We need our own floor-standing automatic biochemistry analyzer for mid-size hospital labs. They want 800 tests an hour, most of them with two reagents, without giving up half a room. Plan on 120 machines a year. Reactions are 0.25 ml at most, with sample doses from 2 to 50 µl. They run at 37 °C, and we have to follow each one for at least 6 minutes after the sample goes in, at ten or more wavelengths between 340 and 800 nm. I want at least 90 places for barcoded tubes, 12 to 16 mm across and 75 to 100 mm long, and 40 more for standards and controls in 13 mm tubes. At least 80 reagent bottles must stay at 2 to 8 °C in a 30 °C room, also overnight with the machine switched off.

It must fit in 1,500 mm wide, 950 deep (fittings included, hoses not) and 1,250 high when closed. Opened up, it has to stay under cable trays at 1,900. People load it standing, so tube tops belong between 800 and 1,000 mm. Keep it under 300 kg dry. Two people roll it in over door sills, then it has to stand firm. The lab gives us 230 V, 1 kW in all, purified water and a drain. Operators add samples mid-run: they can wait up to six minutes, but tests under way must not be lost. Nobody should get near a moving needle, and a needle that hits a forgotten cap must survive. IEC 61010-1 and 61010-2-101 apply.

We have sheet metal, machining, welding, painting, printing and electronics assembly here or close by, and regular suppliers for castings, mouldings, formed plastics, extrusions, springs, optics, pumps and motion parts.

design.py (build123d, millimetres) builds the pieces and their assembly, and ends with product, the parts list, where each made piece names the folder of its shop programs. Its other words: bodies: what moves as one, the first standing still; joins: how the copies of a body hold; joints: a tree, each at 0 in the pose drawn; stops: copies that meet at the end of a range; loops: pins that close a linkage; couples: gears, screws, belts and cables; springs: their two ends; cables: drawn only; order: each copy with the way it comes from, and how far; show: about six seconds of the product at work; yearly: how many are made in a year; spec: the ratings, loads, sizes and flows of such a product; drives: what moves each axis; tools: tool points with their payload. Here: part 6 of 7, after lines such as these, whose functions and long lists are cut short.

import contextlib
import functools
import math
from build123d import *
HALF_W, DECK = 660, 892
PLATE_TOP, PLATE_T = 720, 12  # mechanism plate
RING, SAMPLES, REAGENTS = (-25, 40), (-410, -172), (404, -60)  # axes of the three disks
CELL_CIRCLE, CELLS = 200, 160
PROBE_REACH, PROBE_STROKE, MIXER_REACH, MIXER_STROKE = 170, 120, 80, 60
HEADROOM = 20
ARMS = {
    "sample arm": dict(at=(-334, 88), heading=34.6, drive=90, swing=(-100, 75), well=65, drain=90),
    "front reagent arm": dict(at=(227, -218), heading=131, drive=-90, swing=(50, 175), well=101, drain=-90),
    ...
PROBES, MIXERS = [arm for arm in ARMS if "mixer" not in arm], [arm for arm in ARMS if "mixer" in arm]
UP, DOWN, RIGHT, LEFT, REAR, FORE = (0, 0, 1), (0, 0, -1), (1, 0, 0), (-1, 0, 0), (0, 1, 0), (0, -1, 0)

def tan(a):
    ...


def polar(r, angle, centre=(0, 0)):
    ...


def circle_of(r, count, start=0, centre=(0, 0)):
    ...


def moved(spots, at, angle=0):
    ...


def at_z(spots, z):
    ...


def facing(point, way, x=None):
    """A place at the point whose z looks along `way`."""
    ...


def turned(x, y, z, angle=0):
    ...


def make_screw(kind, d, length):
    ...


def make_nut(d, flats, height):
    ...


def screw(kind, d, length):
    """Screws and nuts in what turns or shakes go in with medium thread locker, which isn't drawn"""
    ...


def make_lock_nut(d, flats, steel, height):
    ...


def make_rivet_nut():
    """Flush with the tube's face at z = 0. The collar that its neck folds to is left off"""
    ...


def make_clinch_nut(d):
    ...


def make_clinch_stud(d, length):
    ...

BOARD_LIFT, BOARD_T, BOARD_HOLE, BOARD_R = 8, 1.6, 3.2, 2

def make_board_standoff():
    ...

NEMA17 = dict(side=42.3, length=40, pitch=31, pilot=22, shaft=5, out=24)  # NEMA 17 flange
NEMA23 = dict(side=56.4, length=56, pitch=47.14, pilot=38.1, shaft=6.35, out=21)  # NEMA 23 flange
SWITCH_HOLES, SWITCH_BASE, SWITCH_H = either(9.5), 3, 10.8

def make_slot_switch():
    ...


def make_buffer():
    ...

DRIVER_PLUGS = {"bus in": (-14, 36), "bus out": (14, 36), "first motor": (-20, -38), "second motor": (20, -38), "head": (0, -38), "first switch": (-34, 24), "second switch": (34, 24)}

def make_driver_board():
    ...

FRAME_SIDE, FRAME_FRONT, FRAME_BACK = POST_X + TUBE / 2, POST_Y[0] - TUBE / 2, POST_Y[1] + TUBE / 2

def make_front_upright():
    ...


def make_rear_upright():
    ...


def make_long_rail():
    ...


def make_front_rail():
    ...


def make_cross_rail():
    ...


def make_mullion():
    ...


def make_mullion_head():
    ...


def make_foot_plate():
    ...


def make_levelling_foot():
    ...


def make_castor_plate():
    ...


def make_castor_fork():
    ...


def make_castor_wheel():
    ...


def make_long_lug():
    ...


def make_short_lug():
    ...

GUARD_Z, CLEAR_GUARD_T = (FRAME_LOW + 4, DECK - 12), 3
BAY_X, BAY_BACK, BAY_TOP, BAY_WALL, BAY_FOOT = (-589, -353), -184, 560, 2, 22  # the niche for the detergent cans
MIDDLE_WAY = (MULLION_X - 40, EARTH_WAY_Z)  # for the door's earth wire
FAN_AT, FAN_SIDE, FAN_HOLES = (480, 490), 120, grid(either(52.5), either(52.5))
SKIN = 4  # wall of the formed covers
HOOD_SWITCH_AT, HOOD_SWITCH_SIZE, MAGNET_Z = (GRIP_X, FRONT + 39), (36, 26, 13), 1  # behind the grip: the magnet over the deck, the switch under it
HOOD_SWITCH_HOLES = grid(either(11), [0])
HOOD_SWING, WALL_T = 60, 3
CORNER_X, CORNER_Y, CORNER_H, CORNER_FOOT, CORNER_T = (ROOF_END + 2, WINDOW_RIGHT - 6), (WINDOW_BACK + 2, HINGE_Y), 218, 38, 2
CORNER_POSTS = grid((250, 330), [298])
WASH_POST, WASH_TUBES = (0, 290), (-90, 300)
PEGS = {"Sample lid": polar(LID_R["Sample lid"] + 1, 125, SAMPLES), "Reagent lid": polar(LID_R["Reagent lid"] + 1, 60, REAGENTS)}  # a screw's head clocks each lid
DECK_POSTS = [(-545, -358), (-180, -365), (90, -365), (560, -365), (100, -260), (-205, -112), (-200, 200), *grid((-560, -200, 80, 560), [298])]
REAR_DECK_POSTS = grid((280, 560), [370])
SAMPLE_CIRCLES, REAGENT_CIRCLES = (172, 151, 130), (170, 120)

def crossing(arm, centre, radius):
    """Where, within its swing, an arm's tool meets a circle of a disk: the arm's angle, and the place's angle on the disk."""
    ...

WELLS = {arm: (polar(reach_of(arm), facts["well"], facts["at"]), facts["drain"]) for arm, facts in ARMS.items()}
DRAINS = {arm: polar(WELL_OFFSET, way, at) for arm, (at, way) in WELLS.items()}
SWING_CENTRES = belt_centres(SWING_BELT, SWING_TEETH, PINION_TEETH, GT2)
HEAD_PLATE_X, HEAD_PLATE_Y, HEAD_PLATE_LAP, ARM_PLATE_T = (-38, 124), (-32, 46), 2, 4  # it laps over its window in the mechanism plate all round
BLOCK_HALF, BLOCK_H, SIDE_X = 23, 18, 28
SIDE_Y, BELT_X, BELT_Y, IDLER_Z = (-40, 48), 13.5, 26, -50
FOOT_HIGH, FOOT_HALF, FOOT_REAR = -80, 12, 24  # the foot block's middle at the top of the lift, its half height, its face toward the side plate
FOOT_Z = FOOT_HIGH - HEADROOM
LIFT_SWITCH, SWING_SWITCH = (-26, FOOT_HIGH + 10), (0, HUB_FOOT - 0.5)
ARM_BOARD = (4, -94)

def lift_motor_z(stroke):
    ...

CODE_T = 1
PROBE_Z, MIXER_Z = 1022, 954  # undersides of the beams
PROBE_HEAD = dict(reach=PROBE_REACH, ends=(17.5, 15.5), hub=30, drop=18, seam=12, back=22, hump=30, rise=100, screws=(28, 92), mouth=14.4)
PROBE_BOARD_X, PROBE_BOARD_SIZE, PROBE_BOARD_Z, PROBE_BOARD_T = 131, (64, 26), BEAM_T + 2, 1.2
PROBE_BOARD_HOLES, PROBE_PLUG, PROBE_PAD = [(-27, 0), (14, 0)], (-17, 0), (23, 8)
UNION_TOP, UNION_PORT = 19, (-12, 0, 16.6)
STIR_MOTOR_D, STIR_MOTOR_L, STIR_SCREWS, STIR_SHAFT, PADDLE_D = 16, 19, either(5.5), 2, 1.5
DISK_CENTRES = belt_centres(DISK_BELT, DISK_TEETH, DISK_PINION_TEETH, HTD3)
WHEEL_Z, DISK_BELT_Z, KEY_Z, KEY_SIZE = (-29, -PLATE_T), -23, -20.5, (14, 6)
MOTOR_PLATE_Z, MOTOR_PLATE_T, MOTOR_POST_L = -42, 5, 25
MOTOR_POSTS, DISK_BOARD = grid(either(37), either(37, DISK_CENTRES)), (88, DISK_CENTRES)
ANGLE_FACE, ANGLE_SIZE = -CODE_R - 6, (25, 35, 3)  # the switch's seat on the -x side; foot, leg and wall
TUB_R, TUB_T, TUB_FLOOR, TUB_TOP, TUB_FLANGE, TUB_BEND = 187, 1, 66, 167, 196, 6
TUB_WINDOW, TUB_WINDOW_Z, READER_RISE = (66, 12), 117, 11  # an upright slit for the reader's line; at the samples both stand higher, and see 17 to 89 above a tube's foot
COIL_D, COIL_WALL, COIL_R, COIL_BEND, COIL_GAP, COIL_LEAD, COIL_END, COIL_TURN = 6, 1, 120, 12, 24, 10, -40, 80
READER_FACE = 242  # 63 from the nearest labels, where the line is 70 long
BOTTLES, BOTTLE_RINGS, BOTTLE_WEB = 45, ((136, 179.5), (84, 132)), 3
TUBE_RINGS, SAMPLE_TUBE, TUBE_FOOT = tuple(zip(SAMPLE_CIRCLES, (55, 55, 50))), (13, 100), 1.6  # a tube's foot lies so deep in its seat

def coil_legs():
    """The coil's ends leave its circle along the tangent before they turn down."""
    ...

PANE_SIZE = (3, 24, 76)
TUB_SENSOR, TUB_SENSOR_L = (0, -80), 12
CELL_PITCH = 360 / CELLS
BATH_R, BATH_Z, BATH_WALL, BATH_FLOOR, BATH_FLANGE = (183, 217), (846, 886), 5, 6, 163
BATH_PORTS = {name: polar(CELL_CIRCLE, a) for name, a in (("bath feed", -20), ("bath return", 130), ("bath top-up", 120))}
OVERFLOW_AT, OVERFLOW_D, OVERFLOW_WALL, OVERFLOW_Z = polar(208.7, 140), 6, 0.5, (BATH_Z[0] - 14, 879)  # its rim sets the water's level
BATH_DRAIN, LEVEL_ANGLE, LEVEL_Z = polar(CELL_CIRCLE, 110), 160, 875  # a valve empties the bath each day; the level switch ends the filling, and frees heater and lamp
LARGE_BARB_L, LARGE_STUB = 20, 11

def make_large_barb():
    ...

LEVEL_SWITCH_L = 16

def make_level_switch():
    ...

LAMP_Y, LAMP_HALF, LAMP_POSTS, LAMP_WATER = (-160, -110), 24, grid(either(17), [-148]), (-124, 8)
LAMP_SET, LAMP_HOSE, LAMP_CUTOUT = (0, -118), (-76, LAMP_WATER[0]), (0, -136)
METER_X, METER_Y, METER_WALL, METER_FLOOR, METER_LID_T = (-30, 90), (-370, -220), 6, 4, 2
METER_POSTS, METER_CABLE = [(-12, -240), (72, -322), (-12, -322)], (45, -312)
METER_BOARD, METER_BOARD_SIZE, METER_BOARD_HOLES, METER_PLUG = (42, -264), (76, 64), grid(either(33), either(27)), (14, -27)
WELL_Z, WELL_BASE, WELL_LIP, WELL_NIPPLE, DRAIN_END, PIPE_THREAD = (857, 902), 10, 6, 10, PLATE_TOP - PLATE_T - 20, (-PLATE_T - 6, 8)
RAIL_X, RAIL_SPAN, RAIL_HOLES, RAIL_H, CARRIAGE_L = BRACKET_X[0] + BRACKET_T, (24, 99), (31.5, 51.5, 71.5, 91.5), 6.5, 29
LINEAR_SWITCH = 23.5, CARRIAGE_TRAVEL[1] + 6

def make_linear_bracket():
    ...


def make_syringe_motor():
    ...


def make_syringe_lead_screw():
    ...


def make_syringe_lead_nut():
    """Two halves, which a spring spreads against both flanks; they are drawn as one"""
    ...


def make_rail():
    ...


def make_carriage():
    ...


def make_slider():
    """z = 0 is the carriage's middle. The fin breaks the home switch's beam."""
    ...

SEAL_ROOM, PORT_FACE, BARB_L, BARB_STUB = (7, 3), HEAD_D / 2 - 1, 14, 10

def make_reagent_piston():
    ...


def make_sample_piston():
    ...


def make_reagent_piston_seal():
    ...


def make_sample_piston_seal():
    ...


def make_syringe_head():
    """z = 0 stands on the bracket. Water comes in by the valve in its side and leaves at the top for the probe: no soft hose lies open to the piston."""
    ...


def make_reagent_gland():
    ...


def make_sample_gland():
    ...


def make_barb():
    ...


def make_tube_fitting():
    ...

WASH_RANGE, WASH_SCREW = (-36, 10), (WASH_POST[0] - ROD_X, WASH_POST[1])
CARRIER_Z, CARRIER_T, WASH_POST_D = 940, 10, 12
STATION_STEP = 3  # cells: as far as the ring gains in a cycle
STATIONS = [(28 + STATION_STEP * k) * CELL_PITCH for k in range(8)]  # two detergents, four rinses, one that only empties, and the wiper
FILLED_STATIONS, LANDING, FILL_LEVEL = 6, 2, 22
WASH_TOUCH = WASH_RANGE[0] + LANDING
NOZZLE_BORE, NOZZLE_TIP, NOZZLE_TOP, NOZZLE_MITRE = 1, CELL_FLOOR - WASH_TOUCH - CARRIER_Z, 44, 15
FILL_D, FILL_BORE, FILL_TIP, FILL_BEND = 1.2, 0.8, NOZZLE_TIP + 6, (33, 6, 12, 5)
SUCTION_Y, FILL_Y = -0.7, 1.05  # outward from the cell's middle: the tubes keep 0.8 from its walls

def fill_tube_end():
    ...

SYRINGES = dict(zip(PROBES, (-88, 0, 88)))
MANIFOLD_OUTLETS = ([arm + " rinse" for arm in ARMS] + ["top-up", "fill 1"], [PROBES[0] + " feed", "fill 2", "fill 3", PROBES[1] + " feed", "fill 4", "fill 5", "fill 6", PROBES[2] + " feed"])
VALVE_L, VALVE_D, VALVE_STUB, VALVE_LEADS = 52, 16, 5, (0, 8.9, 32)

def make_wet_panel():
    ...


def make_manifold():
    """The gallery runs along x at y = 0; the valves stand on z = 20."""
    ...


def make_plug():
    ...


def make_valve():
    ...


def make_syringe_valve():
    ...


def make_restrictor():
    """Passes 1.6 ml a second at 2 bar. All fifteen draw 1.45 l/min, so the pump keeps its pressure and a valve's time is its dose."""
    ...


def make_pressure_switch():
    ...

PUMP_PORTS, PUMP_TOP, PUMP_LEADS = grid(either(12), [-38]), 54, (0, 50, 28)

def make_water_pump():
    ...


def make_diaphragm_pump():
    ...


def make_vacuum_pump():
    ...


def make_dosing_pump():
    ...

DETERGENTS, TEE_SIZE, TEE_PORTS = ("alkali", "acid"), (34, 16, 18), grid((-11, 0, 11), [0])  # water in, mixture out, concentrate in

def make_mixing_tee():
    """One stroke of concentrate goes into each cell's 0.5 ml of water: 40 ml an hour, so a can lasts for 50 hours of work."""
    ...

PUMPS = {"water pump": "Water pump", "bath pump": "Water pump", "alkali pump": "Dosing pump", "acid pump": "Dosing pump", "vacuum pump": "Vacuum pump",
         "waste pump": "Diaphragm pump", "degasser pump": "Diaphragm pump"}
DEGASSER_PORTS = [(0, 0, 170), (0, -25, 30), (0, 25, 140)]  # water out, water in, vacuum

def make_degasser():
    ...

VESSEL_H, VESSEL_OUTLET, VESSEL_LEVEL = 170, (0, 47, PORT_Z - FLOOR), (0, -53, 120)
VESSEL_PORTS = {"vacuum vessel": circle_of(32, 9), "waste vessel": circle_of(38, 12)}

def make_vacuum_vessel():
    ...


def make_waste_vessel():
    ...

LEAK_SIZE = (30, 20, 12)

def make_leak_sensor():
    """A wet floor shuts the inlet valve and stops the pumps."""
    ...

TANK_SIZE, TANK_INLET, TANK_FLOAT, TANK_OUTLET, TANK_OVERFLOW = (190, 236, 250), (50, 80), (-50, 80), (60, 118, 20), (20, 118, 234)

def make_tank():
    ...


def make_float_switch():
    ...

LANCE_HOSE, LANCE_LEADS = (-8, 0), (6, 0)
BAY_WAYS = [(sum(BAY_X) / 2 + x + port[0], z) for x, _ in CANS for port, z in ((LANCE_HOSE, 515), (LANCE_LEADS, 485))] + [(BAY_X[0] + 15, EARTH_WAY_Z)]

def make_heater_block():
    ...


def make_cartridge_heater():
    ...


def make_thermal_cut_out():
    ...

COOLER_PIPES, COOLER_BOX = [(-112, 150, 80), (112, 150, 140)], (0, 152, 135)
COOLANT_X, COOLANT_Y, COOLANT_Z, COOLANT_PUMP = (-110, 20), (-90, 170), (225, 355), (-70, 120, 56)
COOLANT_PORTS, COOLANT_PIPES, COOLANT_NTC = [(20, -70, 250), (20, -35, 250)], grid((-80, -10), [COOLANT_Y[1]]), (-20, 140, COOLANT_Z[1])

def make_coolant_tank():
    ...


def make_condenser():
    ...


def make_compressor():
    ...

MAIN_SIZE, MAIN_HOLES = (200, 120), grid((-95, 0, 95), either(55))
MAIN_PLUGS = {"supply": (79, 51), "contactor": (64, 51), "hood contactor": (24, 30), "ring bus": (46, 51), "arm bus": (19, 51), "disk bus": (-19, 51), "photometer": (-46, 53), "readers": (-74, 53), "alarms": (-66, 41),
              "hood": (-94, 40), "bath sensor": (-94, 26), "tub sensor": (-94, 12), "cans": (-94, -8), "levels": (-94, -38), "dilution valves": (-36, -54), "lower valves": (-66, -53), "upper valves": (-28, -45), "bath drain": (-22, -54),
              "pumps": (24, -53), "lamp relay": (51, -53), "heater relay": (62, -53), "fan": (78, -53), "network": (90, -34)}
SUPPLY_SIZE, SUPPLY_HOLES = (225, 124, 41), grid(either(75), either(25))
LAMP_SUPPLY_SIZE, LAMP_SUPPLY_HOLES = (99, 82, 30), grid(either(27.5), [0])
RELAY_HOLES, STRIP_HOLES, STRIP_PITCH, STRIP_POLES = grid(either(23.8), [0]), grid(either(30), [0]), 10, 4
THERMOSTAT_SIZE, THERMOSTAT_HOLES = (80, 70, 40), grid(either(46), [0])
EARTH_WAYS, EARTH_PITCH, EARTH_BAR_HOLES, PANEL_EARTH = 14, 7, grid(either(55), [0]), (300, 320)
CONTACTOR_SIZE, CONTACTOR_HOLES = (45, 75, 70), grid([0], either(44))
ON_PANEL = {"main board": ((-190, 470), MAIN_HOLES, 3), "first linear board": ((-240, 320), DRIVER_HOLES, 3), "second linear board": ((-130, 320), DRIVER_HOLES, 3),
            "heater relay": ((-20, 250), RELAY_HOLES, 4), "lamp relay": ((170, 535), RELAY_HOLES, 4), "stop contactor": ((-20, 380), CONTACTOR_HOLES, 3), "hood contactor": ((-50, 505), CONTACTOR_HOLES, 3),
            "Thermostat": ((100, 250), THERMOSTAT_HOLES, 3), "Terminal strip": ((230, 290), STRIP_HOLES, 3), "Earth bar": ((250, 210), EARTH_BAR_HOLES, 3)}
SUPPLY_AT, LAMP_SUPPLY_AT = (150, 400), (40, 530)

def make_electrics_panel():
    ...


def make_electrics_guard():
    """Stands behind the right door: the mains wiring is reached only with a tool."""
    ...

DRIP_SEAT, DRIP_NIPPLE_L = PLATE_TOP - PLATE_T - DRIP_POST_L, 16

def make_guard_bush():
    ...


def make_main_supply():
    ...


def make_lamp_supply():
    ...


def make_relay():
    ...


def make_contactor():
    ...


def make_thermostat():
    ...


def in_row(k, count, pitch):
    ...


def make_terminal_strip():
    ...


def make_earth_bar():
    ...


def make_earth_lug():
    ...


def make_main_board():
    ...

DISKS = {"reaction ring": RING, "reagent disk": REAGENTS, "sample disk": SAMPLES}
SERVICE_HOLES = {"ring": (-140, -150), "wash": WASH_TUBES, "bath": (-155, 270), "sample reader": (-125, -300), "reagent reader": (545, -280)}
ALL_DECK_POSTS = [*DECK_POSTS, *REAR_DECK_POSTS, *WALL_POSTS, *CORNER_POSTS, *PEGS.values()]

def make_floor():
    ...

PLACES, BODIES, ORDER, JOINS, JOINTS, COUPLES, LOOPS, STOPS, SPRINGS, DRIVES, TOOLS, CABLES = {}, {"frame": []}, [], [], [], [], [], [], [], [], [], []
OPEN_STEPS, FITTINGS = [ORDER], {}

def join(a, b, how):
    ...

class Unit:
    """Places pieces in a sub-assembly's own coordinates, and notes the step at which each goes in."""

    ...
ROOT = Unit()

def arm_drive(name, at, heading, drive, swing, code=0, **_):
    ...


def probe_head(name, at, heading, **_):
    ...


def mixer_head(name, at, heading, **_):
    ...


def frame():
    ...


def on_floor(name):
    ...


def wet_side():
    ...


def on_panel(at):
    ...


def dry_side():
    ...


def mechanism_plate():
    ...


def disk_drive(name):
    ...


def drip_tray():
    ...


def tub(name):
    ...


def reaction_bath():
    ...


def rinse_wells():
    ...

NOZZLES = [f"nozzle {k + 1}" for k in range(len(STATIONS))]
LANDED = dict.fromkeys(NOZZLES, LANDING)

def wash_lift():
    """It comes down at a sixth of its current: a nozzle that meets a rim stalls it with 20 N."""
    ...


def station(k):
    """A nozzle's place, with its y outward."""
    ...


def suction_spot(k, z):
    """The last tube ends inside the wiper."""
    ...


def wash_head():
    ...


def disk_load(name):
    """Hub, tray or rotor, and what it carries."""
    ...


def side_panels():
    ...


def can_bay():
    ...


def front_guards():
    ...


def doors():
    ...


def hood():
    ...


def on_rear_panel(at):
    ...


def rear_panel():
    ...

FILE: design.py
def deck():
    top, switch = ROOT.within(Pos(0, 0, DECK)), moved(HOOD_SWITCH_HOLES, HOOD_SWITCH_AT)
    ROOT.each("Deck post", UP, at_z(ALL_DECK_POSTS, PLATE_TOP))
    with top.group("rear deck", UP, 60):
        skin = top.put("Rear deck")
        for side, way in (("Left", LEFT), ("Right", RIGHT)):
            join(top.put(side + " rear seal", way=way), skin, "glue")
    with top.group("deck", UP, 200):
        skin = top.put("Deck")
        for side, way in (("Left", LEFT), ("Right", RIGHT)):
            join(top.put(side + " deck seal", way=way), skin, "glue")
        for name in ("Front sill", "Rear sill"):
            join(top.put(name), skin, "glue")
        top.put("Hood switch", Pos(*HOOD_SWITCH_AT, -SKIN), DOWN, 40)
        top.each(screw("Sunk", 4, 12), UP, at_z(switch, 0))
    top.each(screw("Sunk", 4, 12), UP, at_z(DECK_POSTS + REAR_DECK_POSTS, 0))
    top.each(screw("Cap", 4, 12), UP, at_z(PEGS.values(), 0))
    top.put("Corner guard")
    top.each(screw("Button", 4, 16), UP, at_z(CORNER_POSTS, CORNER_T))


def lids():
    join(ROOT.put("Sample lid", Pos(*SAMPLES, DECK)), "Deck-1", "rests")
    cold = ROOT.within(Pos(*REAGENTS, DECK))
    with cold.group("reagent lid", UP, 60):
        dome = cold.put("Reagent lid")
        join(cold.put("Lid foam", way=DOWN), dome, "glue")
        join(cold.put("Lid sill"), dome, "glue")
    join(dome, "Deck-1", "rests")


def over(arm, disk, radius, place=0):
    """The joint values that bring an arm's tool over the place that lies at this angle on a disk."""
    angle, there = crossing(arm, DISKS[disk], radius)
    return {arm + " swing": round(angle - ARMS[arm]["heading"], 2), disk: round((there - place + 180) % 360 - 180, 2)}


def over_cell(arm):
    return {arm + " swing": over(arm, "reaction ring", CELL_CIRCLE)[arm + " swing"]}


def over_well(arm):
    return {arm + " swing": ARMS[arm]["well"] - ARMS[arm]["heading"]}


def sample(k):
    return TUBE_RINGS[0][0], 360 * k / TUBE_RINGS[0][1]


def reagent(k):
    return REAGENT_CIRCLES[0], 360 * k / BOTTLES


DIPS = {"sample arm": over("sample arm", "sample disk", *sample(2)), "front reagent arm": over("front reagent arm", "reagent disk", *reagent(24)),
        "rear reagent arm": over("rear reagent arm", "reagent disk", *reagent(23)), "rear mixer": over_cell("rear mixer"), "front mixer": over_cell("front mixer")}

frame()
wet_side()
dry_side()
mechanism_plate()
side_panels()
rinse_wells()
for name in DISKS:
    disk_drive(name)
drip_tray()
for name, facts in ARMS.items():
    arm_drive(name, **facts)
wash_lift()
reaction_bath()
tub("reagent disk")
tub("sample disk")
can_bay()
front_guards()
doors()
deck()
for name in DISKS:
    disk_load(name)
lids()
wash_head()
for name in sorted(ARMS, key=lambda arm: "mixer" not in arm):
    (mixer_head if "mixer" in name else probe_head)(name, **ARMS[name])
hood()
rear_panel()


# ================================================================ cables and hoses
# Plugs, hose clips, reducers and the ties that hold the runs are left off
# A head's leads end in a plug 5 x 3 and its tube in the needle's union: both pass the beam's bush, so that the head comes off and they stay in the shaft.
# Diameter of one lead, and the look of each lead in the run
RED = "#c0281e plastic"
LIVE, NEUTRAL, EARTH = (3, "#6b3f22 plastic"), (3, "#2457b0 plastic"), (3, "#9bbf2e plastic")
PLUS, MINUS, BUS, NETWORK = (3.6, RED), (3.6, "black plastic"), (6, "grey plastic"), (5, "#2457b0 plastic")
MOTOR, SIGNAL, SHEATHED, LAMP_WIRE = (3.5, "black plastic"), (3.5, "grey plastic"), (7, "black rubber"), (2, "white plastic")
PAIR, THIN_PAIR, FINE = (1.5, RED, "black plastic"), (1.2, RED, "black plastic"), (0.9, RED, "black plastic", "white plastic")
PROBE_LEADS = (0.8, RED, "black plastic", "white plastic", "#2457b0 plastic")
HOSE, LINE, WASH, CAPILLARY, REFRIGERANT = (9, "clear"), (5.5, "clear"), (2.6, "white plastic"), (2, "white plastic"), (6, "copper")
# The probes' tubes are hard FEP, 2 x 1.2: between valve and needle the water gives 0.02 microlitres a kPa.
COOLANT = (14, "black rubber")  # a 6 hose in a foam sleeve
BEND_RATIO, LOOP_R, WASH_LOOP_TOP = 3.2, 26, 1013
# A route: "z420" goes to that level, a bare "x" to that of the far end; "/" parts the legs before and behind a hole.
ROUTES = {
    "water inlet": "y-50 x z y", "tank": "z x y", "degasser in": "y-220 z x y", "degasser out": "x170 y z305 x z", "degasser vacuum": "x y z", "manifolds": "z",
    "sample arm fill": "x-135 z y", "sample arm tube": "z650 y x z", "front reagent arm fill": "z350 x-145 z597 x y", "front reagent arm tube": "z y x", "rear reagent arm fill": "x155 y z",
    "rear reagent arm tube": "z x y", "sample arm drain": "y390 x z y", "front reagent arm drain": "z x315 y x", "rear reagent arm drain": "x315 z y x", "rear mixer drain": "z x130 y x",
    "front mixer drain": "z385 x75 y x z", "reagent tub drain": "z435 y x z", "sample tub drain": "x-230 y z", "bath drain": "y110 x z y", "bath emptying": "z y270 x",
    "drip tray drain": "y385 x y", "tank overflow": "y x z", "waste drain": "y", "sample arm rinse": "y30 z650 y z x", "front reagent arm rinse": "z290 y z x",
    "rear reagent arm rinse": "y-50 z270 y x z", "rear mixer rinse": "z280 y x z", "front mixer rinse": "z520 y x z", "suction 1": "y z415 x z", "fill 1": "y175 z410 y x z",
    "suction 2": "z690 y z x", "fill 2": "y320 z x", "suction 3": "y z x", "fill 3": "z650 y x z", "suction 4": "z645 y z x", "fill 4": "z645 y x z", "suction 5": "z680 y x z",
    "fill 5": "z575 x y z", "suction 6": "z635 y x z", "fill 6": "z645 y x z", "suction 7": "z650 y210 z y x", "suction 8": "z y x", "alkali": "z / y x", "alkali dose": "y110 z",
    "alkali water": "z275 x z445 y", "acid": "z / x y", "acid dose": "y280 z", "acid water": "z x-150 y", "vacuum": "y x45 z x", "exhaust": "x45 y z x", "waste pump in": "x135 y z x",
    "waste pump out": "x70 z y x", "bath return": "z670 x y z", "heater in": "y60 x z y", "heater out": "y z265 x z", "bath feed": "y30 z y x", "bath top-up": "y-305 z650 y x z",
    "suction pipe": "z", "capillary": "y355 x z y", "coolant feed": "z x y", "coolant return": "z y55 x-270 y", "main live": "x y z", "cooler live": "y x z", "supply live": "z315 x y z",
    "thermostat live": "x385 z y x", "main neutral": "y x z", "cooler neutral": "y x z", "supply neutral": "z320 x z y", "thermostat neutral": "x395 z y x", "compressor": "y z235 x z",
    "coolant pump": "z180 y380 z x y", "coolant sensor": "y345 x390 y z x", "lamp supply live": "y z x", "lamp supply neutral": "x405 y z x", "lamp supply earth": "x410 y z x",
    "compressor earth": "y390 x z y", "supply earth": "x400 z y x", "main earth": "y z x", "cooler earth": "y z x", "panel earth": "x375 y z x", "guard earth": "y x z",
    "plate earth": "z640 y380 z y", "left side panel earth": "y350 x375 z y x", "right side panel earth": "y z x", "left door earth": "z x / y345 x y z",
    "middle door earth": "z x / y345 x y z", "right door earth": "z260 x560 y x z", "rear panel earth": "z295 y x z", "24 V": "x415 y z x", "0 V": "x415 y z x", "stop feed": "x y z",
    "stop supply": "y z x", "stop 0 V": "x z y", "stop signal": "y z x", "hood feed": "x y z", "hood supply": "y z x", "hood 0 V": "x z y", "hood signal": "y z x",
    "hood switch": "x z / z594 y x", "stop button": "z / z650 x605 y z440 x", "heater feed": "x420 y z x", "cut-out": "y-80 z585 x145 z y", "heater": "y-45 z x",
    "heater return": "x170 z y345 x y", "lamp feed": "y185", "lamp cut-out": "z y / z585 y95 x z", "lamp": "x-10 y x z", "lamp return": "z x / y z585 x", "heater control": "x z y",
    "lamp control": "x400 z y x", "front reagent arm bus": "z586 y x", "front mixer bus": "x y", "rear reagent arm bus": "y-75 x y", "rear mixer bus": "y x", "sample arm bus": "y350 x y",
    "reagent disk bus": "x595 z y", "sample disk bus": "y x", "first linear board bus": "z y", "second linear board bus": "x390 y x", "reaction ring bus": "z305 y360 x z",
    "sample arm screw motor": "z605 x400 z275", "sample arm home": "z605 y-295 x z y", "front reagent arm screw motor": "z601 x395 z y", "front reagent arm home": "z610 y-290 x z y",
    "rear reagent arm screw motor": "z585 x345 y x", "rear reagent arm home": "x315 y z591 x", "wash screw motor": "z596 x425 z y", "wash home": "z840 x y / z590 x y",
    "water inlet valve": "y350 x465 y z x", "sample arm rinse valve": "y x285 z590 x", "front reagent arm rinse valve": "y x285 z587 x380 z", "rear reagent arm rinse valve": "y x295 z596 x",
    "rear mixer rinse valve": "y-270 x310 y z590 x", "front mixer rinse valve": "z240 x320 y z593 x", "top-up valve": "y-275 x320 y z592 x", "fill 3 valve": "y-255 x330 z588 y x",
    "fill 4 valve": "y-270 x285 z593 y x", "fill 5 valve": "z330 x300 y z589 x", "fill 6 valve": "z591 x280 y x", "sample arm fill valve": "y-185 z590 x y",
    "front reagent arm fill valve": "z600 y-275 x390 z y", "rear reagent arm fill valve": "y-275 z596 x y", "fill 1 valve": "x305 y-275 z589 x z", "fill 2 valve": "y-270 z594 x430 y z",
    "alkali level": "y / z584 y x", "acid level": "y / z610 y x395 z", "bath drain valve": "z x / z590 y-190 x z", "water pump": "z593 y x", "bath pump": "x-10 y355 x y z",
    "alkali pump": "z598 x y-140 z", "acid pump": "z y355 x460 y", "vacuum pump": "y365 x y z", "waste pump": "z330 x y z", "degasser pump": "x225 y z595 x405 z", "fan": "z y x",
    "pane": "x z745 / z660 y395 z y", "tub sensor": "x360 z y / x335 y-260 z594 x z", "bath level": "z y / z585 y x", "waste vessel level": "z y345 x440 y",
    "vacuum vessel level": "z585 x380 y z", "leak sensor": "z y350 x420 y x", "network": "y x", "float": "z605 y x390 z x", "pressure": "x335 z595 y x390 z", "bath sensor": "z y / z602 y x",
    "reagent reader": "x z / z630 y380 z y", "sample reader": "x z / z595 x340", "photometer": "z x / y-195 z590 x y",
}


def terminal(unit, point, way, length=1):
    return unit.points(point, Vector(point) + Vector(way) * length)


def on_copy(name, number, point, way=UP):
    return terminal(Unit(PLACES[name][number - 1]), point, way)


def plug(board, plugs, name, along=0, height=4):
    x, y = plugs[name]
    return terminal(board, (x + along, y, BOARD_LIFT + BOARD_T + height), UP, 6)


def through(hole, place=0, count=1, r=10):
    """Down through a hole of the mechanism plate, at one of its places."""
    x, y = polar(r * (count > 1), 360 * place / count, SERVICE_HOLES[hole])
    return ROOT.points((x, y, PLATE_TOP + 1), (x, y, PLATE_TOP - PLATE_T - 1))


def out_of_bay(k):
    """Back through a bush in the wall behind the detergent cans."""
    x, z = BAY_WAYS[k]
    return ROOT.points((x, BAY_BACK - 6, z), (x, BAY_BACK + 2, z))


def lay(kind, route, *stretches, unit=ROOT):
    """Joins fixed stretches, the last one backward, by the legs of a route; every corner is rounded."""
    (core_d, *finishes), inward = kind, unit.at.inverse()
    d = core_d * len(finishes)
    stretches = [*stretches[:-1], stretches[-1][::-1]] if len(stretches) > 1 else stretches
    beyond = lambda a, b: tuple((inward * Location(b[1] + (b[1] - a[1]).normalized() * (BEND_RATIO * d + 1))).position)
    corners = list(stretches[0])
    for leg, before, after in zip(route.split("/"), stretches, stretches[1:]):
        here, goal = list(beyond(*before[-2:])), beyond(after[1], after[0])
        corners += unit.points(here)
        for word in leg.split():
            k = "xyz".index(word[0])
            here[k] = float(word[1:]) if word[1:] else goal[k]
            corners += unit.points(here)
        corners += unit.points(goal) + after
    turning = corners[:1]
    for here, (_, after, _) in zip(corners[1:], corners[2:]):
        a, b = here[1] - turning[-1][1], after - here[1]
        if min(a.length, b.length) > 0.01 and (a.get_angle(b) > 0.5 or here[0] != turning[-1][0]):
            turning.append(here)
    turning.append(corners[-1])
    legs, spot = [b[1] - a[1] for a, b in zip(turning, turning[1:])], lambda body, p, way: [body, [round(v, 2) for v in p], [round(v, 4) + 0.0 for v in way.normalized()]]
    points = [spot(*turning[0][:2], legs[0])]
    for k, (body, at, r) in enumerate(turning[1:-1]):
        a, b = legs[k], legs[k + 1]
        back = min(max(r, BEND_RATIO * d) * tan(a.get_angle(b) / 2), a.length * (0.49 if k else 0.98), b.length * (0.49 if k + 2 < len(legs) else 0.98))
        points += [spot(body, at - a.normalized() * back, a)] + [spot(body, at + b.normalized() * back, b)] * (back > 0.05)
    points.append(spot(*turning[-1][:2], legs[-1]))
    for k, finish in enumerate(finishes):
        aside = 0.72 * core_d * (k - (len(finishes) - 1) / 2)
        CABLES.append({"d": core_d, "finish": finish, "through": [[body, [round(v + aside, 2) for v in p], way] for body, p, way in points]})


def run(name, kind, *stretches):
    lay(kind, ROUTES[name], *stretches)


def motor_socket(motor):
    return 0, -motor["side"] / 2 - 4, 4.5 - motor["length"]


def arm_cables(name, at, heading, drive, **_):
    """Motors, switches and head of one arm. Gives its board, and the way of its probe's tube."""
    mixer = name in MIXERS
    fixed, head = ROOT.within(turned(*at, PLATE_TOP, drive)), ROOT.within(turned(*at, MIXER_Z if mixer else PROBE_Z, heading), name)
    outer, motor_z = SIDE_X + ARM_PLATE_T, lift_motor_z(MIXER_STROKE if mixer else PROBE_STROKE)
    board = fixed.within(facing((outer, *ARM_BOARD), RIGHT, REAR))
    socket = lambda place: terminal(fixed.within(place), motor_socket(NEMA17), FORE)
    lay(MOTOR, "z-105 x92 y-40 z y", terminal(fixed.within(turned(SWING_CENTRES, 0, 0, -90)), motor_socket(NEMA17), FORE), plug(board, DRIVER_PLUGS, "first motor"), unit=fixed)
    lay(MOTOR, "z-105 x96 y z", socket(facing((outer, BELT_Y, motor_z), LEFT, UP)), plug(board, DRIVER_PLUGS, "second motor"), unit=fixed)
    lay(FINE, "y54 x z y", terminal(fixed, (SIDE_X - 2, 3.2, SWING_SWITCH[1]), REAR), plug(board, DRIVER_PLUGS, "second switch"), unit=fixed)
    lay(FINE, "x y", terminal(fixed, (SIDE_X - 1.5, LIFT_SWITCH[0] - 12.3, LIFT_SWITCH[1]), FORE), plug(board, DRIVER_PLUGS, "first switch"), unit=fixed)

    def down_the_shaft(side, level):
        """From the head through the hollow shaft, into a loop that takes up the lift."""
        x, y = moved([(0, 1.3 * side)], (0, 0), heading - drive)[0]
        return head.points((22, 7 * side, level), (0, 1.3 * side, level)) + fixed.within(body=name).points((x, y, FOOT_Z - FOOT_HALF - 5)) + fixed.points((x, y, motor_z - 60), r=LOOP_R)

    if mixer:
        top = head.points((MIXER_REACH - STIR_MOTOR_D / 2, 0, 12), (MIXER_REACH - 18, 0, 12), (MIXER_REACH - 32, 7, 12))
    else:
        x, on_board = PROBE_BOARD_X + PROBE_PLUG[0], PROBE_BOARD_Z + PROBE_BOARD_T
        top = head.points((x, 0, on_board), (x, 0, 16), (x - 18, 7, 16))
        pad = PROBE_BOARD_X + PROBE_PAD[0], PROBE_PAD[1]
        lay((0.8, RED), "", head.points((*pad, on_board), (*pad, UNION_TOP + 2)) + head.within(body=name + " needle").points((PROBE_REACH - 8, PROBE_PAD[1], UNION_TOP - 3), (PROBE_REACH, 3.5, UNION_TOP - 3)))
    rising = fixed.points((84, ARM_BOARD[0], motor_z - 60), r=LOOP_R) + fixed.points((84, ARM_BOARD[0], motor_z))
    lay(THIN_PAIR if mixer else PROBE_LEADS, "z", top + down_the_shaft(1, 12 if mixer else 16) + rising, plug(board, DRIVER_PLUGS, "head"), unit=fixed)
    tube = terminal(head.within(Pos(PROBE_REACH, 0, 0), name + " needle"), UNION_PORT, LEFT, 8) + head.points((PROBE_HEAD["rise"] + 12, -7, 16))
    return board, tube + down_the_shaft(-1, 16) + fixed.points((0, -58, motor_z - 60), r=LOOP_R) + fixed.points((0, -58, motor_z - 25))


def disk_cables(name):
    fixed = ROOT.within(Pos(*DISKS[name], PLATE_TOP))
    board = fixed.within(facing((*DISK_BOARD, MOTOR_PLATE_Z), DOWN, RIGHT))
    lay(MOTOR, "y235 x y", terminal(fixed.within(turned(0, DISK_CENTRES, MOTOR_PLATE_Z, 180)), motor_socket(NEMA23), FORE), plug(board, DRIVER_PLUGS, "first motor"), unit=fixed)
    lay(FINE, "y25 z y110 x y", terminal(fixed, (ANGLE_FACE + 1.5, 3.2, WHEEL_Z[0] - CODE_T / 2), REAR), plug(board, DRIVER_PLUGS, "first switch"), unit=fixed)
    return board


def mains_wiring():
    strip, bar, thermostat = [on_panel(ON_PANEL[name][0]) for name in ("Terminal strip", "Earth bar", "Thermostat")]
    supply, lamp_supply, main = on_panel(SUPPLY_AT), on_panel(LAMP_SUPPLY_AT), on_panel(ON_PANEL["main board"][0])
    pole = lambda k, way: terminal(strip, (in_row(k, STRIP_POLES, STRIP_PITCH), 11 * way[1], 8), way)
    screw_on = lambda unit, size, y, x=0: terminal(unit, (size[0] / 2 - 7 + x, y, size[2] / 2), UP, size[2] / 2)
    at_relay = lambda name, x, y: terminal(on_panel(ON_PANEL[name + " relay"][0]), (x, y, 20), UP, 4)
    at_contactor = lambda name, x, y: terminal(on_panel(ON_PANEL[name + " contactor"][0]), (x, y, CONTACTOR_SIZE[2] - 3), UP, 4)
    at_thermostat = lambda x: terminal(thermostat, (x, -THERMOSTAT_SIZE[1] / 2, 20), FORE)
    inlet = lambda number, k: on_copy("Mains inlet", number, (8 * (1 - k), 0, -30), DOWN)
    compressor = lambda x: on_copy("Compressor", 1, (x, *COOLER_BOX[1:]), REAR)
    cores = (("live", LIVE), ("neutral", NEUTRAL), ("earth", EARTH))
    for k, (name, kind) in enumerate(cores[:2]):
        run("main " + name, kind, inlet(1, k), pole(k, FORE))
        run("cooler " + name, kind, inlet(2, k), pole(2 + k, FORE))
        run("supply " + name, kind, pole(k, REAR), screw_on(supply, SUPPLY_SIZE, 10 * k - 50, 2))
        run("thermostat " + name, kind, pole(2 + k, REAR), at_thermostat(30 - 10 * k))
    run("compressor", SHEATHED, at_thermostat(5), compressor(-5))
    run("coolant pump", SHEATHED, at_thermostat(-10), on_copy("Coolant tank", 1, (*COOLANT_PUMP[:2], COOLANT_Z[1] + COOLANT_PUMP[2])))
    run("coolant sensor", PAIR, on_copy("Coolant tank", 1, COOLANT_NTC), at_thermostat(-28))
    for k, (name, kind) in enumerate(cores):
        run("lamp supply " + name, kind, screw_on(supply, SUPPLY_SIZE, 10 * k - 50, -2), screw_on(lamp_supply, LAMP_SUPPLY_SIZE, 10 * k - 30))
    earthed = {"compressor earth": compressor(10), "supply earth": screw_on(supply, SUPPLY_SIZE, -30, 2), "main earth": inlet(1, 2), "cooler earth": inlet(2, 2)}
    for label, lug in FITTINGS.items():
        if label.endswith("earth"):
            slack = ROOT.points(lug.point((0, 70, 2)), lug.point((0, 71, 2))) * ("door" in label)
            earthed[label.lower()] = terminal(lug, (0, 16, 2), REAR) + slack
    x, z = MIDDLE_WAY
    ways = {"left door earth": [out_of_bay(-1)], "middle door earth": [ROOT.points((x, FRAME_FRONT - CLEAR_GUARD_T - 1, z), (x, FRAME_FRONT + 1, z))]}
    for k, (name, start) in enumerate(earthed.items()):
        run(name, EARTH, start, *ways.get(name, []), terminal(bar, (in_row(k, EARTH_WAYS, EARTH_PITCH), 4, 9), REAR))
    plus, minus = [[screw_on(supply, SUPPLY_SIZE, y) for y in ys] for ys in ((54, 36), (24, 15, 6))]
    run("24 V", PLUS, plus[0], plug(main, MAIN_PLUGS, "supply", 2.5, 13))
    run("0 V", MINUS, minus[0], plug(main, MAIN_PLUGS, "supply", -2.5, 13))
    # All motors' 24 V passes the contactor that the stop button holds in; that of the arms and the two tray disks then passes the one that the hood switch holds in
    for k, (name, loop) in enumerate((("stop", "contactor"), ("hood", "hood contactor"))):
        run(name + " feed", PLUS, plug(main, MAIN_PLUGS, loop, 2.5, 13), at_contactor(name, 14, 28))
        run(name + " supply", PLUS, at_contactor(name, -14, 28), plug(main, MAIN_PLUGS, loop, -2.5, 13))
        run(name + " 0 V", MINUS, minus[1], at_contactor(name, 14, -28))
        run(name + " signal", PAIR, at_contactor(name, -14, -28), plug(main, MAIN_PLUGS, "hood", 2 * k - 1))
    run("hood switch", PROBE_LEADS, on_copy("Hood switch", 1, (HOOD_SWITCH_SIZE[0] / 2, 0, -HOOD_SWITCH_SIZE[2] / 2), RIGHT), through("sample reader", 0, 2), at_contactor("hood", 0, 28))
    run("stop button", PROBE_LEADS, terminal(FITTINGS["stop button"], (0, 0, -38), DOWN), through("reagent reader", 0, 4), at_contactor("stop", 0, -28))
    # Heater and lamp each lie behind a relay and a cut-out
    run("heater feed", PLUS, plus[1], at_relay("heater", 22, 14))
    run("cut-out", PLUS, at_relay("heater", 22, -14), on_copy("Thermal cut-out", 1, (0, -4, 20)))
    run("heater", PLUS, on_copy("Thermal cut-out", 1, (0, 4, 20)), on_copy("Cartridge heater", 1, (0, 1, 10)))
    run("heater return", MINUS, on_copy("Cartridge heater", 1, (0, -1, 10)), minus[2])
    run("lamp feed", LAMP_WIRE, screw_on(lamp_supply, LAMP_SUPPLY_SIZE, 25), at_relay("lamp", 22, 14))
    run("lamp cut-out", LAMP_WIRE, on_copy("Lamp cut-out", 1, (0, 4, 20)), through("ring", 3, 4), at_relay("lamp", 22, -14))
    run("lamp", LAMP_WIRE, on_copy("Lamp cut-out", 1, (0, -4, 20)), on_copy("Lamp", 1, (2, 0, 10)))
    run("lamp return", LAMP_WIRE, on_copy("Lamp", 1, (-2, 0, 10)), through("ring", 0, 4), screw_on(lamp_supply, LAMP_SUPPLY_SIZE, 15))
    for name in ("heater", "lamp"):
        run(name + " control", PAIR, plug(main, MAIN_PLUGS, name + " relay"), at_relay(name, -22, 14))

def control_wiring(boards):
    main, ring = on_panel(ON_PANEL["main board"][0]), ROOT.within(Pos(*RING, BATH_Z[0]))
    at_main = functools.partial(plug, main, MAIN_PLUGS)
    boards.update({name: on_panel(at) for name, (at, _, _) in ON_PANEL.items() if "linear" in name})
    for bus, chain in (("arm bus", ("front reagent arm", "front mixer", "rear reagent arm", "rear mixer", "sample arm")), ("disk bus", ("reagent disk", "sample disk")),
                       ("ring bus", ("first linear board", "second linear board", "reaction ring"))):
        for name, source in zip(chain, [at_main(bus)] + [plug(boards[name], DRIVER_PLUGS, "bus out") for name in chain]):
            run(name + " bus", BUS, source, plug(boards[name], DRIVER_PLUGS, "bus in"))
    for k, name in enumerate([*SYRINGES, "wash"]):
        board, axis, drive = boards[("first", "second")[k // 2] + " linear board"], ("first", "second")[k % 2], Unit(PLACES["Linear bracket"][k])
        motor = Unit([*PLACES["Syringe motor"], *PLACES["Wash motor"]][k])
        run(name + " screw motor", MOTOR, terminal(motor, motor_socket(NEMA17), FORE), plug(board, DRIVER_PLUGS, axis + " motor"))
        lead = terminal(drive, (RAIL_X + SWITCH_H, LINEAR_SWITCH[0] + 4, LINEAR_SWITCH[1]), RIGHT, 50)
        run(name + " home", FINE, lead, *[ROOT.points((*polar(15.5, 0, WASH_TUBES), PLATE_TOP + 1), (*polar(15.5, 0, WASH_TUBES), PLATE_TOP - PLATE_T - 1))] * (name == "wash"), plug(board, DRIVER_PLUGS, axis + " switch"))
    fills = [f"fill {k + 1}" for k in range(FILLED_STATIONS)]
    for level, valves in (("lower", ["water inlet", *MANIFOLD_OUTLETS[0][:-1]]), ("upper", fills[2:] + [arm + " fill" for arm in PROBES]), ("dilution", fills[:2])):
        for k, label in enumerate(valves):
            run(label + " valve", PAIR, terminal(FITTINGS[label], VALVE_LEADS, REAR), at_main(level + " valves", in_row(k, len(valves), 5)))
    for k, name in enumerate(DETERGENTS):
        run(name + " level", PAIR, terminal(FITTINGS[name + " lance"], (*LANCE_LEADS, 10), UP), out_of_bay(2 * k + 1), at_main("cans", 2 * k - 1))
    run("bath drain valve", PAIR, terminal(FITTINGS["bath drain"], VALVE_LEADS, REAR), through("bath", 0, 2), at_main("bath drain"))
    for k, name in enumerate(PUMPS):
        run(name, PAIR, terminal(on_floor(name), PUMP_LEADS, REAR), at_main("pumps", in_row(k, 7, 5)))
    run("fan", PAIR, terminal(on_rear_panel(FAN_AT), (45, -FAN_SIDE / 2, -14), FORE), at_main("fan", 2.5))
    run("pane", PAIR, on_copy("Tub pane", 1, (TUB_R + PANE_SIZE[0], 9, TUB_WINDOW_Z - 34), RIGHT), through("reagent reader", 1, 4), at_main("fan", -2.5))
    run("tub sensor", PAIR, on_copy("Tub sensor", 1, (0, 0, TUB_SENSOR_L)), through("reagent reader", 2, 4), at_main("tub sensor"))
    for k, name in enumerate(("bath level", "waste vessel level", "vacuum vessel level")):
        run(name, FINE, terminal(FITTINGS[name], (0, 0, LEVEL_SWITCH_L), UP), *[through("bath", 1, 2)] * (k == 0), at_main("alarms", in_row(k, 4, 7.5)))
    run("leak sensor", FINE, on_copy("Leak sensor", 1, (0, 0, LEAK_SIZE[2])), at_main("alarms", in_row(3, 4, 7.5)))
    run("network", NETWORK, on_copy("Network socket", 1, (0, 0, -30), DOWN), terminal(main, (MAIN_SIZE[0] / 2, MAIN_PLUGS["network"][1], BOARD_LIFT + 8), RIGHT, 15))
    run("float", FINE, on_copy("Float switch", 1, (0, 0, 14)), at_main("levels"))
    run("pressure", PAIR, on_copy("Pressure switch", 1, (0, 0, 30)), at_main("levels", 3))
    run("bath sensor", PAIR, on_copy("Thermistor", 1, (0, 0, 10)), through("ring", 1, 4), at_main("bath sensor"))
    for k, name in enumerate(("reagent reader", "sample reader")):
        run(name, SIGNAL, on_copy("Barcode reader", k + 1, (READER_FACE + 24, 0, TUB_FLOOR + 20), RIGHT), through(name, *((3, 4), (1, 2))[k]), at_main("readers", 10 * k - 5))
    x, y = moved([METER_PLUG], METER_BOARD)[0]
    run("photometer", SIGNAL, ring.points((x, y, METER_FLOOR + BOARD_LIFT + BOARD_T), (x, y, 28), (*METER_CABLE, 28), (*METER_CABLE, -1)), through("ring", 2, 4), at_main("photometer"))


def plumbing(probe_tubes):
    valve, barb, large, bulkhead = [functools.partial(lambda tip, way, label: terminal(FITTINGS[label], (0, 0, tip), way), *end) for end in ((VALVE_L, UP), (BARB_L, UP), (LARGE_BARB_L, UP), (-26, DOWN))]
    port = lambda pump, k: terminal(on_floor(pump), (*PUMP_PORTS[k], PUMP_TOP + 12), UP)
    lid = lambda vessel, k: terminal(on_floor(vessel), (*VESSEL_PORTS[vessel][k], VESSEL_H + 12), UP)
    tee = lambda name, k: terminal(on_floor(name + " tee"), (*TEE_PORTS[k], TEE_SIZE[2] + 12), UP)
    nipple = lambda place, point, way, length=11: terminal(on_floor(place), Vector(point) + Vector(way) * length, way)
    under_plate = lambda at, z: ROOT.points((*at, z), (*at, min(z, PLATE_TOP - PLATE_T) - 1))
    under_bath = lambda spot, z=BATH_Z[0] - LARGE_BARB_L: under_plate(*moved([spot], RING), z)
    run("water inlet", LINE, bulkhead("water in"), valve("water inlet"))
    run("tank", HOSE, nipple("tank", TANK_OUTLET, REAR, 12), port("water pump", 0))
    run("degasser in", HOSE, port("water pump", 1), nipple("degasser", DEGASSER_PORTS[1], FORE))
    run("degasser out", HOSE, nipple("degasser", DEGASSER_PORTS[0], UP), large("lower manifold left"))
    run("degasser vacuum", LINE, nipple("degasser", DEGASSER_PORTS[2], REAR), port("degasser pump", 0))
    run("manifolds", HOSE, large("lower manifold right"), large("upper manifold right"))
    for arm in SYRINGES:
        run(arm + " fill", LINE, barb(arm + " feed"), valve(arm + " fill"))
        run(arm + " tube", CAPILLARY, probe_tubes[arm], barb(arm + " syringe out"))
    # Wells, tubs, the drip tray, the bath and the overflows run downhill to the waste vessel, whose spare port stays open as its vent
    drains = {arm: under_plate(DRAINS[arm], DRAIN_END) for arm in WELLS}
    drains.update({name: on_copy("Tub drain", k + 1, (0, 0, 0), DOWN) for k, name in enumerate(("reagent tub", "sample tub"))}, bath=under_bath(OVERFLOW_AT, OVERFLOW_Z[0]))
    for k, (name, start) in enumerate(drains.items()):
        run(name + " drain", HOSE, start, lid("waste vessel", k))
    run("bath emptying", LINE, under_bath(BATH_DRAIN, BATH_Z[0] - VALVE_L), lid("waste vessel", 8))
    run("drip tray drain", HOSE, terminal(FITTINGS["drip tray"], (0, 0, DRIP_NIPPLE_L), UP), lid("waste vessel", 10))
    run("tank overflow", HOSE, nipple("tank", TANK_OVERFLOW, REAR, 12), lid("waste vessel", 9))
    run("waste drain", HOSE, nipple("waste vessel", VESSEL_OUTLET, REAR, 12), bulkhead("waste"))
    for arm, (at, _) in WELLS.items():
        run(arm + " rinse", LINE, under_plate(at, WELL_Z[0] - WELL_NIPPLE), valve(arm + " rinse"))
    # The washer's tubes rise in loops that follow its lift, and go down side by side through the deck
    places = circle_of(10, 10, 18, WASH_TUBES) + circle_of(4, 4, 45, WASH_TUBES)
    for k in range(len(STATIONS)):
        nozzle = station(k)
        loop = lambda spot, top: ROOT.points((*spot, top), r=LOOP_R) + under_plate(spot, DECK)
        rise, height = WASH_LOOP_TOP - CARRIER_Z - 1.5 * (k % 3), WASH_LOOP_TOP - 1.5 * (k % 3)
        run(f"suction {k + 1}", WASH, nozzle.points(suction_spot(k, NOZZLE_TOP)) + nozzle.points(suction_spot(k, rise), r=LOOP_R) + loop(places[k], height), lid("vacuum vessel", k))
        if k < FILLED_STATIONS:
            (y, z), slant = fill_tube_end(), tan(FILL_BEND[2])
            outlet = nozzle.points((0, FILL_Y + y, z)) + nozzle.points((0, FILL_Y + y + (rise - 8 - z) * slant, rise - 8), r=LOOP_R)
            run(f"fill {k + 1}", WASH, outlet + loop(places[8 + k], height - 8), tee(DETERGENTS[k], 1) if k < len(DETERGENTS) else valve(f"fill {k + 1}"))
    for k, name in enumerate(DETERGENTS):
        run(name, LINE, terminal(FITTINGS[name + " lance"], (*LANCE_HOSE, 16), UP), out_of_bay(2 * k), port(name + " pump", 0))
        run(name + " dose", WASH, port(name + " pump", 1), tee(name, 2))
        run(name + " water", WASH, valve(f"fill {k + 1}"), tee(name, 0))
    run("vacuum", LINE, lid("vacuum vessel", 8), port("vacuum pump", 0))
    run("exhaust", LINE, port("vacuum pump", 1), bulkhead("air out"))
    run("waste pump in", LINE, nipple("vacuum vessel", VESSEL_OUTLET, REAR, 12), port("waste pump", 0))
    run("waste pump out", LINE, port("waste pump", 1), bulkhead("strong waste"))
    # Bath water: pump, heater, lamp jacket, bath, and back
    run("bath return", HOSE, under_bath(BATH_PORTS["bath return"]), port("bath pump", 0))
    run("heater in", HOSE, port("bath pump", 1), large("heater in"))
    run("heater out", HOSE, large("lamp in") + under_bath(LAMP_HOSE, BATH_Z[0] + LAMP_WATER[1]), large("heater out"))
    run("bath feed", HOSE, large("lamp out"), large("bath feed"))
    run("bath top-up", LINE, under_bath(BATH_PORTS["bath top-up"]), valve("top-up"))
    for name, kind, spot, pipe in zip(("suction pipe", "capillary"), (REFRIGERANT, (2, "copper")), COOLANT_PIPES, COOLER_PIPES):
        run(name, kind, on_copy("Coolant tank", 1, (*spot, COOLANT_Z[0] + 30), REAR), on_copy("Compressor", 1, pipe, REAR))
    for name, leg, (x, y, z) in zip(("coolant feed", "coolant return"), coil_legs(), COOLANT_PORTS):
        run(name, COOLANT, on_copy("Cooling coil", 1, (*leg, COIL_END), DOWN), on_copy("Coolant tank", 1, (x + 12, y, z), RIGHT))


ARM_WIRING = {name: arm_cables(name, **facts) for name, facts in ARMS.items()}
DISK_BOARDS = {name: disk_cables(name) for name in DISKS}
plumbing({name: tube for name, (_, tube) in ARM_WIRING.items()})
mains_wiring()
control_wiring({**{name: board for name, (board, _) in ARM_WIRING.items()}, **DISK_BOARDS})


# ================================================================ one cycle of the analyzer
def lifts(arms, z):
    return {arm + " lift": z for arm in arms}


# In 4.5 s the ring makes two moves, a turn and three cells in all, and each probe one trip. A cuvette is washed in cycles 0 to 7, takes the first reagent in 39,
# takes the sample in 65 and is stirred at the next stop, takes the second reagent in 96, is stirred in 103, and is read at every turn until 160: 7 minutes from the sample.
MIXER_STOP, RING_STEP = 75, CELLS + STATION_STEP
# The reagent arms dip no more than 22 at cell and well, which keeps them 6 above the raised front mixer.
IN_SAMPLE, IN_REAGENT, IN_CELL, OVER_LIQUID, IN_WELL, STIRRING, PADDLE_IN_WELL = -80, -95, -34, -20, -22, -38, -30
RAISED = {**lifts(ARMS, HEADROOM), "wash lift": WASH_RANGE[1]}
SAMPLE_SYRINGE, FIRST_SYRINGE, SECOND_SYRINGE = [arm.replace(" arm", " syringe") for arm in PROBES]
SHOW = [{"move": {"hood": HOOD_SWING, **RAISED}, "seconds": 1},
        {"move": {**DIPS["sample arm"], **DIPS["front reagent arm"], **over_well("rear reagent arm"), **over_well("rear mixer"), **DIPS["front mixer"], "reaction ring": MIXER_STOP * CELL_PITCH}, "seconds": 1},
        {"move": {"sample arm lift": IN_SAMPLE, "front reagent arm lift": IN_REAGENT, "rear reagent arm lift": IN_WELL, "rear mixer lift": PADDLE_IN_WELL, "front mixer lift": STIRRING}, "seconds": 0.5},
        {"move": {SAMPLE_SYRINGE: -8, FIRST_SYRINGE: -18, **{arm + " paddle": 720 for arm in MIXERS}}, "seconds": 0.5},
        {"move": RAISED, "seconds": 0.5},
        {"move": {**over_cell("sample arm"), **over_cell("front reagent arm"), **DIPS["rear reagent arm"], **DIPS["rear mixer"], **over_well("front mixer"), "reaction ring": RING_STEP * CELL_PITCH}, "seconds": 1},
        {"move": {"sample arm lift": IN_CELL, "front reagent arm lift": OVER_LIQUID, "rear reagent arm lift": IN_REAGENT, "rear mixer lift": STIRRING, "front mixer lift": PADDLE_IN_WELL,
                  "wash lift": WASH_RANGE[0], **LANDED}, "seconds": 0.5},
        {"move": {SAMPLE_SYRINGE: 0, FIRST_SYRINGE: 0, SECOND_SYRINGE: -6, **{arm + " paddle": 2160 for arm in MIXERS}, "wash lift": WASH_TOUCH + FILL_LEVEL, **dict.fromkeys(NOZZLES, 0)}, "seconds": 0.6},
        {"move": RAISED, "seconds": 0.5}]


def passage(inlet, outlet, tips, bore):
    """Water from the tip of one fitting to the tip of another."""
    mouths = [FITTINGS[label].point((0, 0, tip - 1)) for label, tip in zip((inlet, outlet), tips)]
    return {"of": "water", "bar": 2, "in": mouths[0], "out": mouths[1], "bore": bore}


FLOWS = [*[passage(*ends, [LARGE_BARB_L] * 2, 4) for ends in (("heater in", "heater out"), ("lamp in", "lamp out"), ("lower manifold left", "lower manifold right"))],
         *[passage(arm + " fill", arm + " syringe out", (VALVE_L, BARB_L), 0.4) for arm in PROBES[:2]]]

if __name__ == "__main__":
    assembly = Compound(children=[
        *[at * make_front_rail() for at in PLACES["Front rail"]],  # Front rail
        *[at * make_front_upright() for at in PLACES["Front upright"]],  # Front upright
        *[at * make_mullion() for at in PLACES["Mullion"]],  # Mullion
        *[at * make_mullion_head() for at in PLACES["Mullion head"]],  # Mullion head
        *[at * make_cross_rail() for at in PLACES["Cross rail"]],  # Cross rail
        *[at * make_rear_upright() for at in PLACES["Rear upright"]],  # Rear upright
        *[at * make_long_rail() for at in PLACES["Long rail"]],  # Long rail
        *[at * make_foot_plate() for at in PLACES["Foot plate"]],  # Foot plate
        *[at * make_long_lug() for at in PLACES["Long lug"]],  # Long lug
        *[at * make_short_lug() for at in PLACES["Short lug"]],  # Short lug
        *[at * make_castor_plate() for at in PLACES["Castor plate"]],  # Castor plate
        *[at * make_castor_fork() for at in PLACES["Castor fork"]],  # Castor fork
        *[at * make_castor_wheel() for at in PLACES["Castor wheel"]],  # Castor wheel
        *[at * make_screw("Button", 8, 12) for at in PLACES["Button screw M8x12"]],  # Button screw M8x12
        *[at * make_levelling_foot() for at in PLACES["Levelling foot"]],  # Levelling foot
        *[at * make_nut(16, 24, 8) for at in PLACES["Thin nut M16"]],  # Thin nut M16
        *[at * make_rivet_nut() for at in PLACES["Rivet nut"]],  # Rivet nut
        *[at * make_floor() for at in PLACES["Floor"]],  # Floor
        *[at * make_screw("Button", 6, 20) for at in PLACES["Button screw M6x20"]],  # Button screw M6x20
        *[at * make_condenser() for at in PLACES["Condenser"]],  # Condenser
        *[at * make_compressor() for at in PLACES["Compressor"]],  # Compressor
        *[at * make_coolant_tank() for at in PLACES["Coolant tank"]],  # Coolant tank
        *[at * make_screw("Button", 6, 16) for at in PLACES["Button screw M6x16"]],  # Button screw M6x16
        *[at * make_lock_nut(6, 10, 5.2, 7) for at in PLACES["Lock nut M6"]],  # Lock nut M6
        *[at * make_water_pump() for at in PLACES["Water pump"]],  # Water pump
        *[at * make_screw("Button", 4, 8) for at in PLACES["Button screw M4x8"]],  # Button screw M4x8
        *[at * make_dosing_pump() for at in PLACES["Dosing pump"]],  # Dosing pump
        *[at * make_vacuum_pump() for at in PLACES["Vacuum pump"]],  # Vacuum pump
        *[at * make_diaphragm_pump() for at in PLACES["Diaphragm pump"]],  # Diaphragm pump
        *[at * make_degasser() for at in PLACES["Degasser"]],  # Degasser
        *[at * make_leak_sensor() for at in PLACES["Leak sensor"]],  # Leak sensor
        *[at * make_mixing_tee() for at in PLACES["Mixing tee"]],  # Mixing tee
        *[at * make_vacuum_vessel() for at in PLACES["Vacuum vessel"]],  # Vacuum vessel
        *[at * make_level_switch() for at in PLACES["Level switch"]],  # Level switch
        *[at * make_waste_vessel() for at in PLACES["Waste vessel"]],  # Waste vessel
        *[at * make_heater_block() for at in PLACES["Heater block"]],  # Heater block
        *[at * make_screw("Cap", 4, 35) for at in PLACES["Cap screw M4x35"]],  # Cap screw M4x35
        *[at * make_large_barb() for at in PLACES["Large barb"]],  # Large barb
        *[at * make_cartridge_heater() for at in PLACES["Cartridge heater"]],  # Cartridge heater
        *[at * make_screw("Set", 4, 8) for at in PLACES["Set screw M4x8"]],  # Set screw M4x8
        *[at * make_thermal_cut_out() for at in PLACES["Thermal cut-out"]],  # Thermal cut-out
        *[at * make_screw("Cap", 3, 5) for at in PLACES["Cap screw M3x5"]],  # Cap screw M3x5
        *[at * make_tank() for at in PLACES["Tank"]],  # Tank
        *[at * make_valve() for at in PLACES["Valve"]],  # Valve
        *[at * make_float_switch() for at in PLACES["Float switch"]],  # Float switch
        *[at * make_wet_panel() for at in PLACES["Wet panel"]],  # Wet panel
        *[at * make_clinch_nut(4) for at in PLACES["Clinch nut M4"]],  # Clinch nut M4
        *[at * make_manifold() for at in PLACES["Manifold"]],  # Manifold
        *[at * make_screw("Cap", 4, 25) for at in PLACES["Cap screw M4x25"]],  # Cap screw M4x25
        *[at * make_restrictor() for at in PLACES["Restrictor"]],  # Restrictor
        *[at * make_barb() for at in PLACES["Barb"]],  # Barb
        *[at * make_plug() for at in PLACES["Plug"]],  # Plug
        *[at * make_pressure_switch() for at in PLACES["Pressure switch"]],  # Pressure switch
        *[at * make_linear_bracket() for at in PLACES["Linear bracket"]],  # Linear bracket
        *[at * make_sample_gland() for at in PLACES["Sample gland"]],  # Sample gland
        *[at * make_syringe_head() for at in PLACES["Syringe head"]],  # Syringe head
        *[at * make_sample_piston_seal() for at in PLACES["Sample piston seal"]],  # Sample piston seal
        *[at * make_tube_fitting() for at in PLACES["Tube fitting"]],  # Tube fitting
        *[at * make_syringe_valve() for at in PLACES["Syringe valve"]],  # Syringe valve
        *[at * make_slot_switch() for at in PLACES["Slot switch"]],  # Slot switch
        *[at * make_screw("Cap", 3, 6) for at in PLACES["Cap screw M3x6"]],  # Cap screw M3x6
        *[at * make_buffer() for at in PLACES["Buffer"]],  # Buffer
        *[at * make_rail() for at in PLACES["Rail"]],  # Rail
        *[at * make_carriage() for at in PLACES["Carriage"]],  # Carriage
        *[at * make_sample_piston() for at in PLACES["Sample piston"]],  # Sample piston
        *[at * make_slider() for at in PLACES["Slider"]],  # Slider
        *[at * make_syringe_lead_nut() for at in PLACES["Syringe lead nut"]],  # Syringe lead nut
        *[at * make_screw("Cap", 3, 10) for at in PLACES["Cap screw M3x10"]],  # Cap screw M3x10
        *[at * make_screw("Button", 3, 8) for at in PLACES["Button screw M3x8"]],  # Button screw M3x8
        *[at * make_screw("Set", 4, 5) for at in PLACES["Set screw M4x5"]],  # Set screw M4x5
        *[at * make_syringe_motor() for at in PLACES["Syringe motor"]],  # Syringe motor
        *[at * make_syringe_lead_screw() for at in PLACES["Syringe lead screw"]],  # Syringe lead screw
        *[at * make_screw("Button", 3, 6) for at in PLACES["Button screw M3x6"]],  # Button screw M3x6
        *[at * make_screw("Button", 4, 10) for at in PLACES["Button screw M4x10"]],  # Button screw M4x10
        *[at * make_reagent_gland() for at in PLACES["Reagent gland"]],  # Reagent gland
        *[at * make_reagent_piston_seal() for at in PLACES["Reagent piston seal"]],  # Reagent piston seal
        *[at * make_reagent_piston() for at in PLACES["Reagent piston"]],  # Reagent piston
        *[at * make_electrics_panel() for at in PLACES["Electrics panel"]],  # Electrics panel
        *[at * make_clinch_stud(4, 10) for at in PLACES["Clinch stud M4x10"]],  # Clinch stud M4x10
        *[at * make_earth_lug() for at in PLACES["Earth lug"]],  # Earth lug
        *[at * make_lock_nut(4, 7, 3.2, 5) for at in PLACES["Lock nut M4"]],  # Lock nut M4
        *[at * make_main_supply() for at in PLACES["Main supply"]],  # Main supply
        *[at * make_lamp_supply() for at in PLACES["Lamp supply"]],  # Lamp supply
        *[at * make_board_standoff() for at in PLACES["Board standoff"]],  # Board standoff
        *[at * make_main_board() for at in PLACES["Main board"]],  # Main board
        *[at * make_driver_board() for at in PLACES["Driver board"]],  # Driver board
        *[at * make_relay() for at in PLACES["Relay"]],  # Relay
        *[at * make_contactor() for at in PLACES["Contactor"]],  # Contactor
        *[at * make_thermostat() for at in PLACES["Thermostat"]],  # Thermostat
        *[at * make_terminal_strip() for at in PLACES["Terminal strip"]],  # Terminal strip
        *[at * make_earth_bar() for at in PLACES["Earth bar"]],  # Earth bar
        *[at * make_electrics_guard() for at in PLACES["Electrics guard"]],  # Electrics guard
        *[at * make_guard_bush() for at in PLACES["Guard bush"]],  # Guard bush
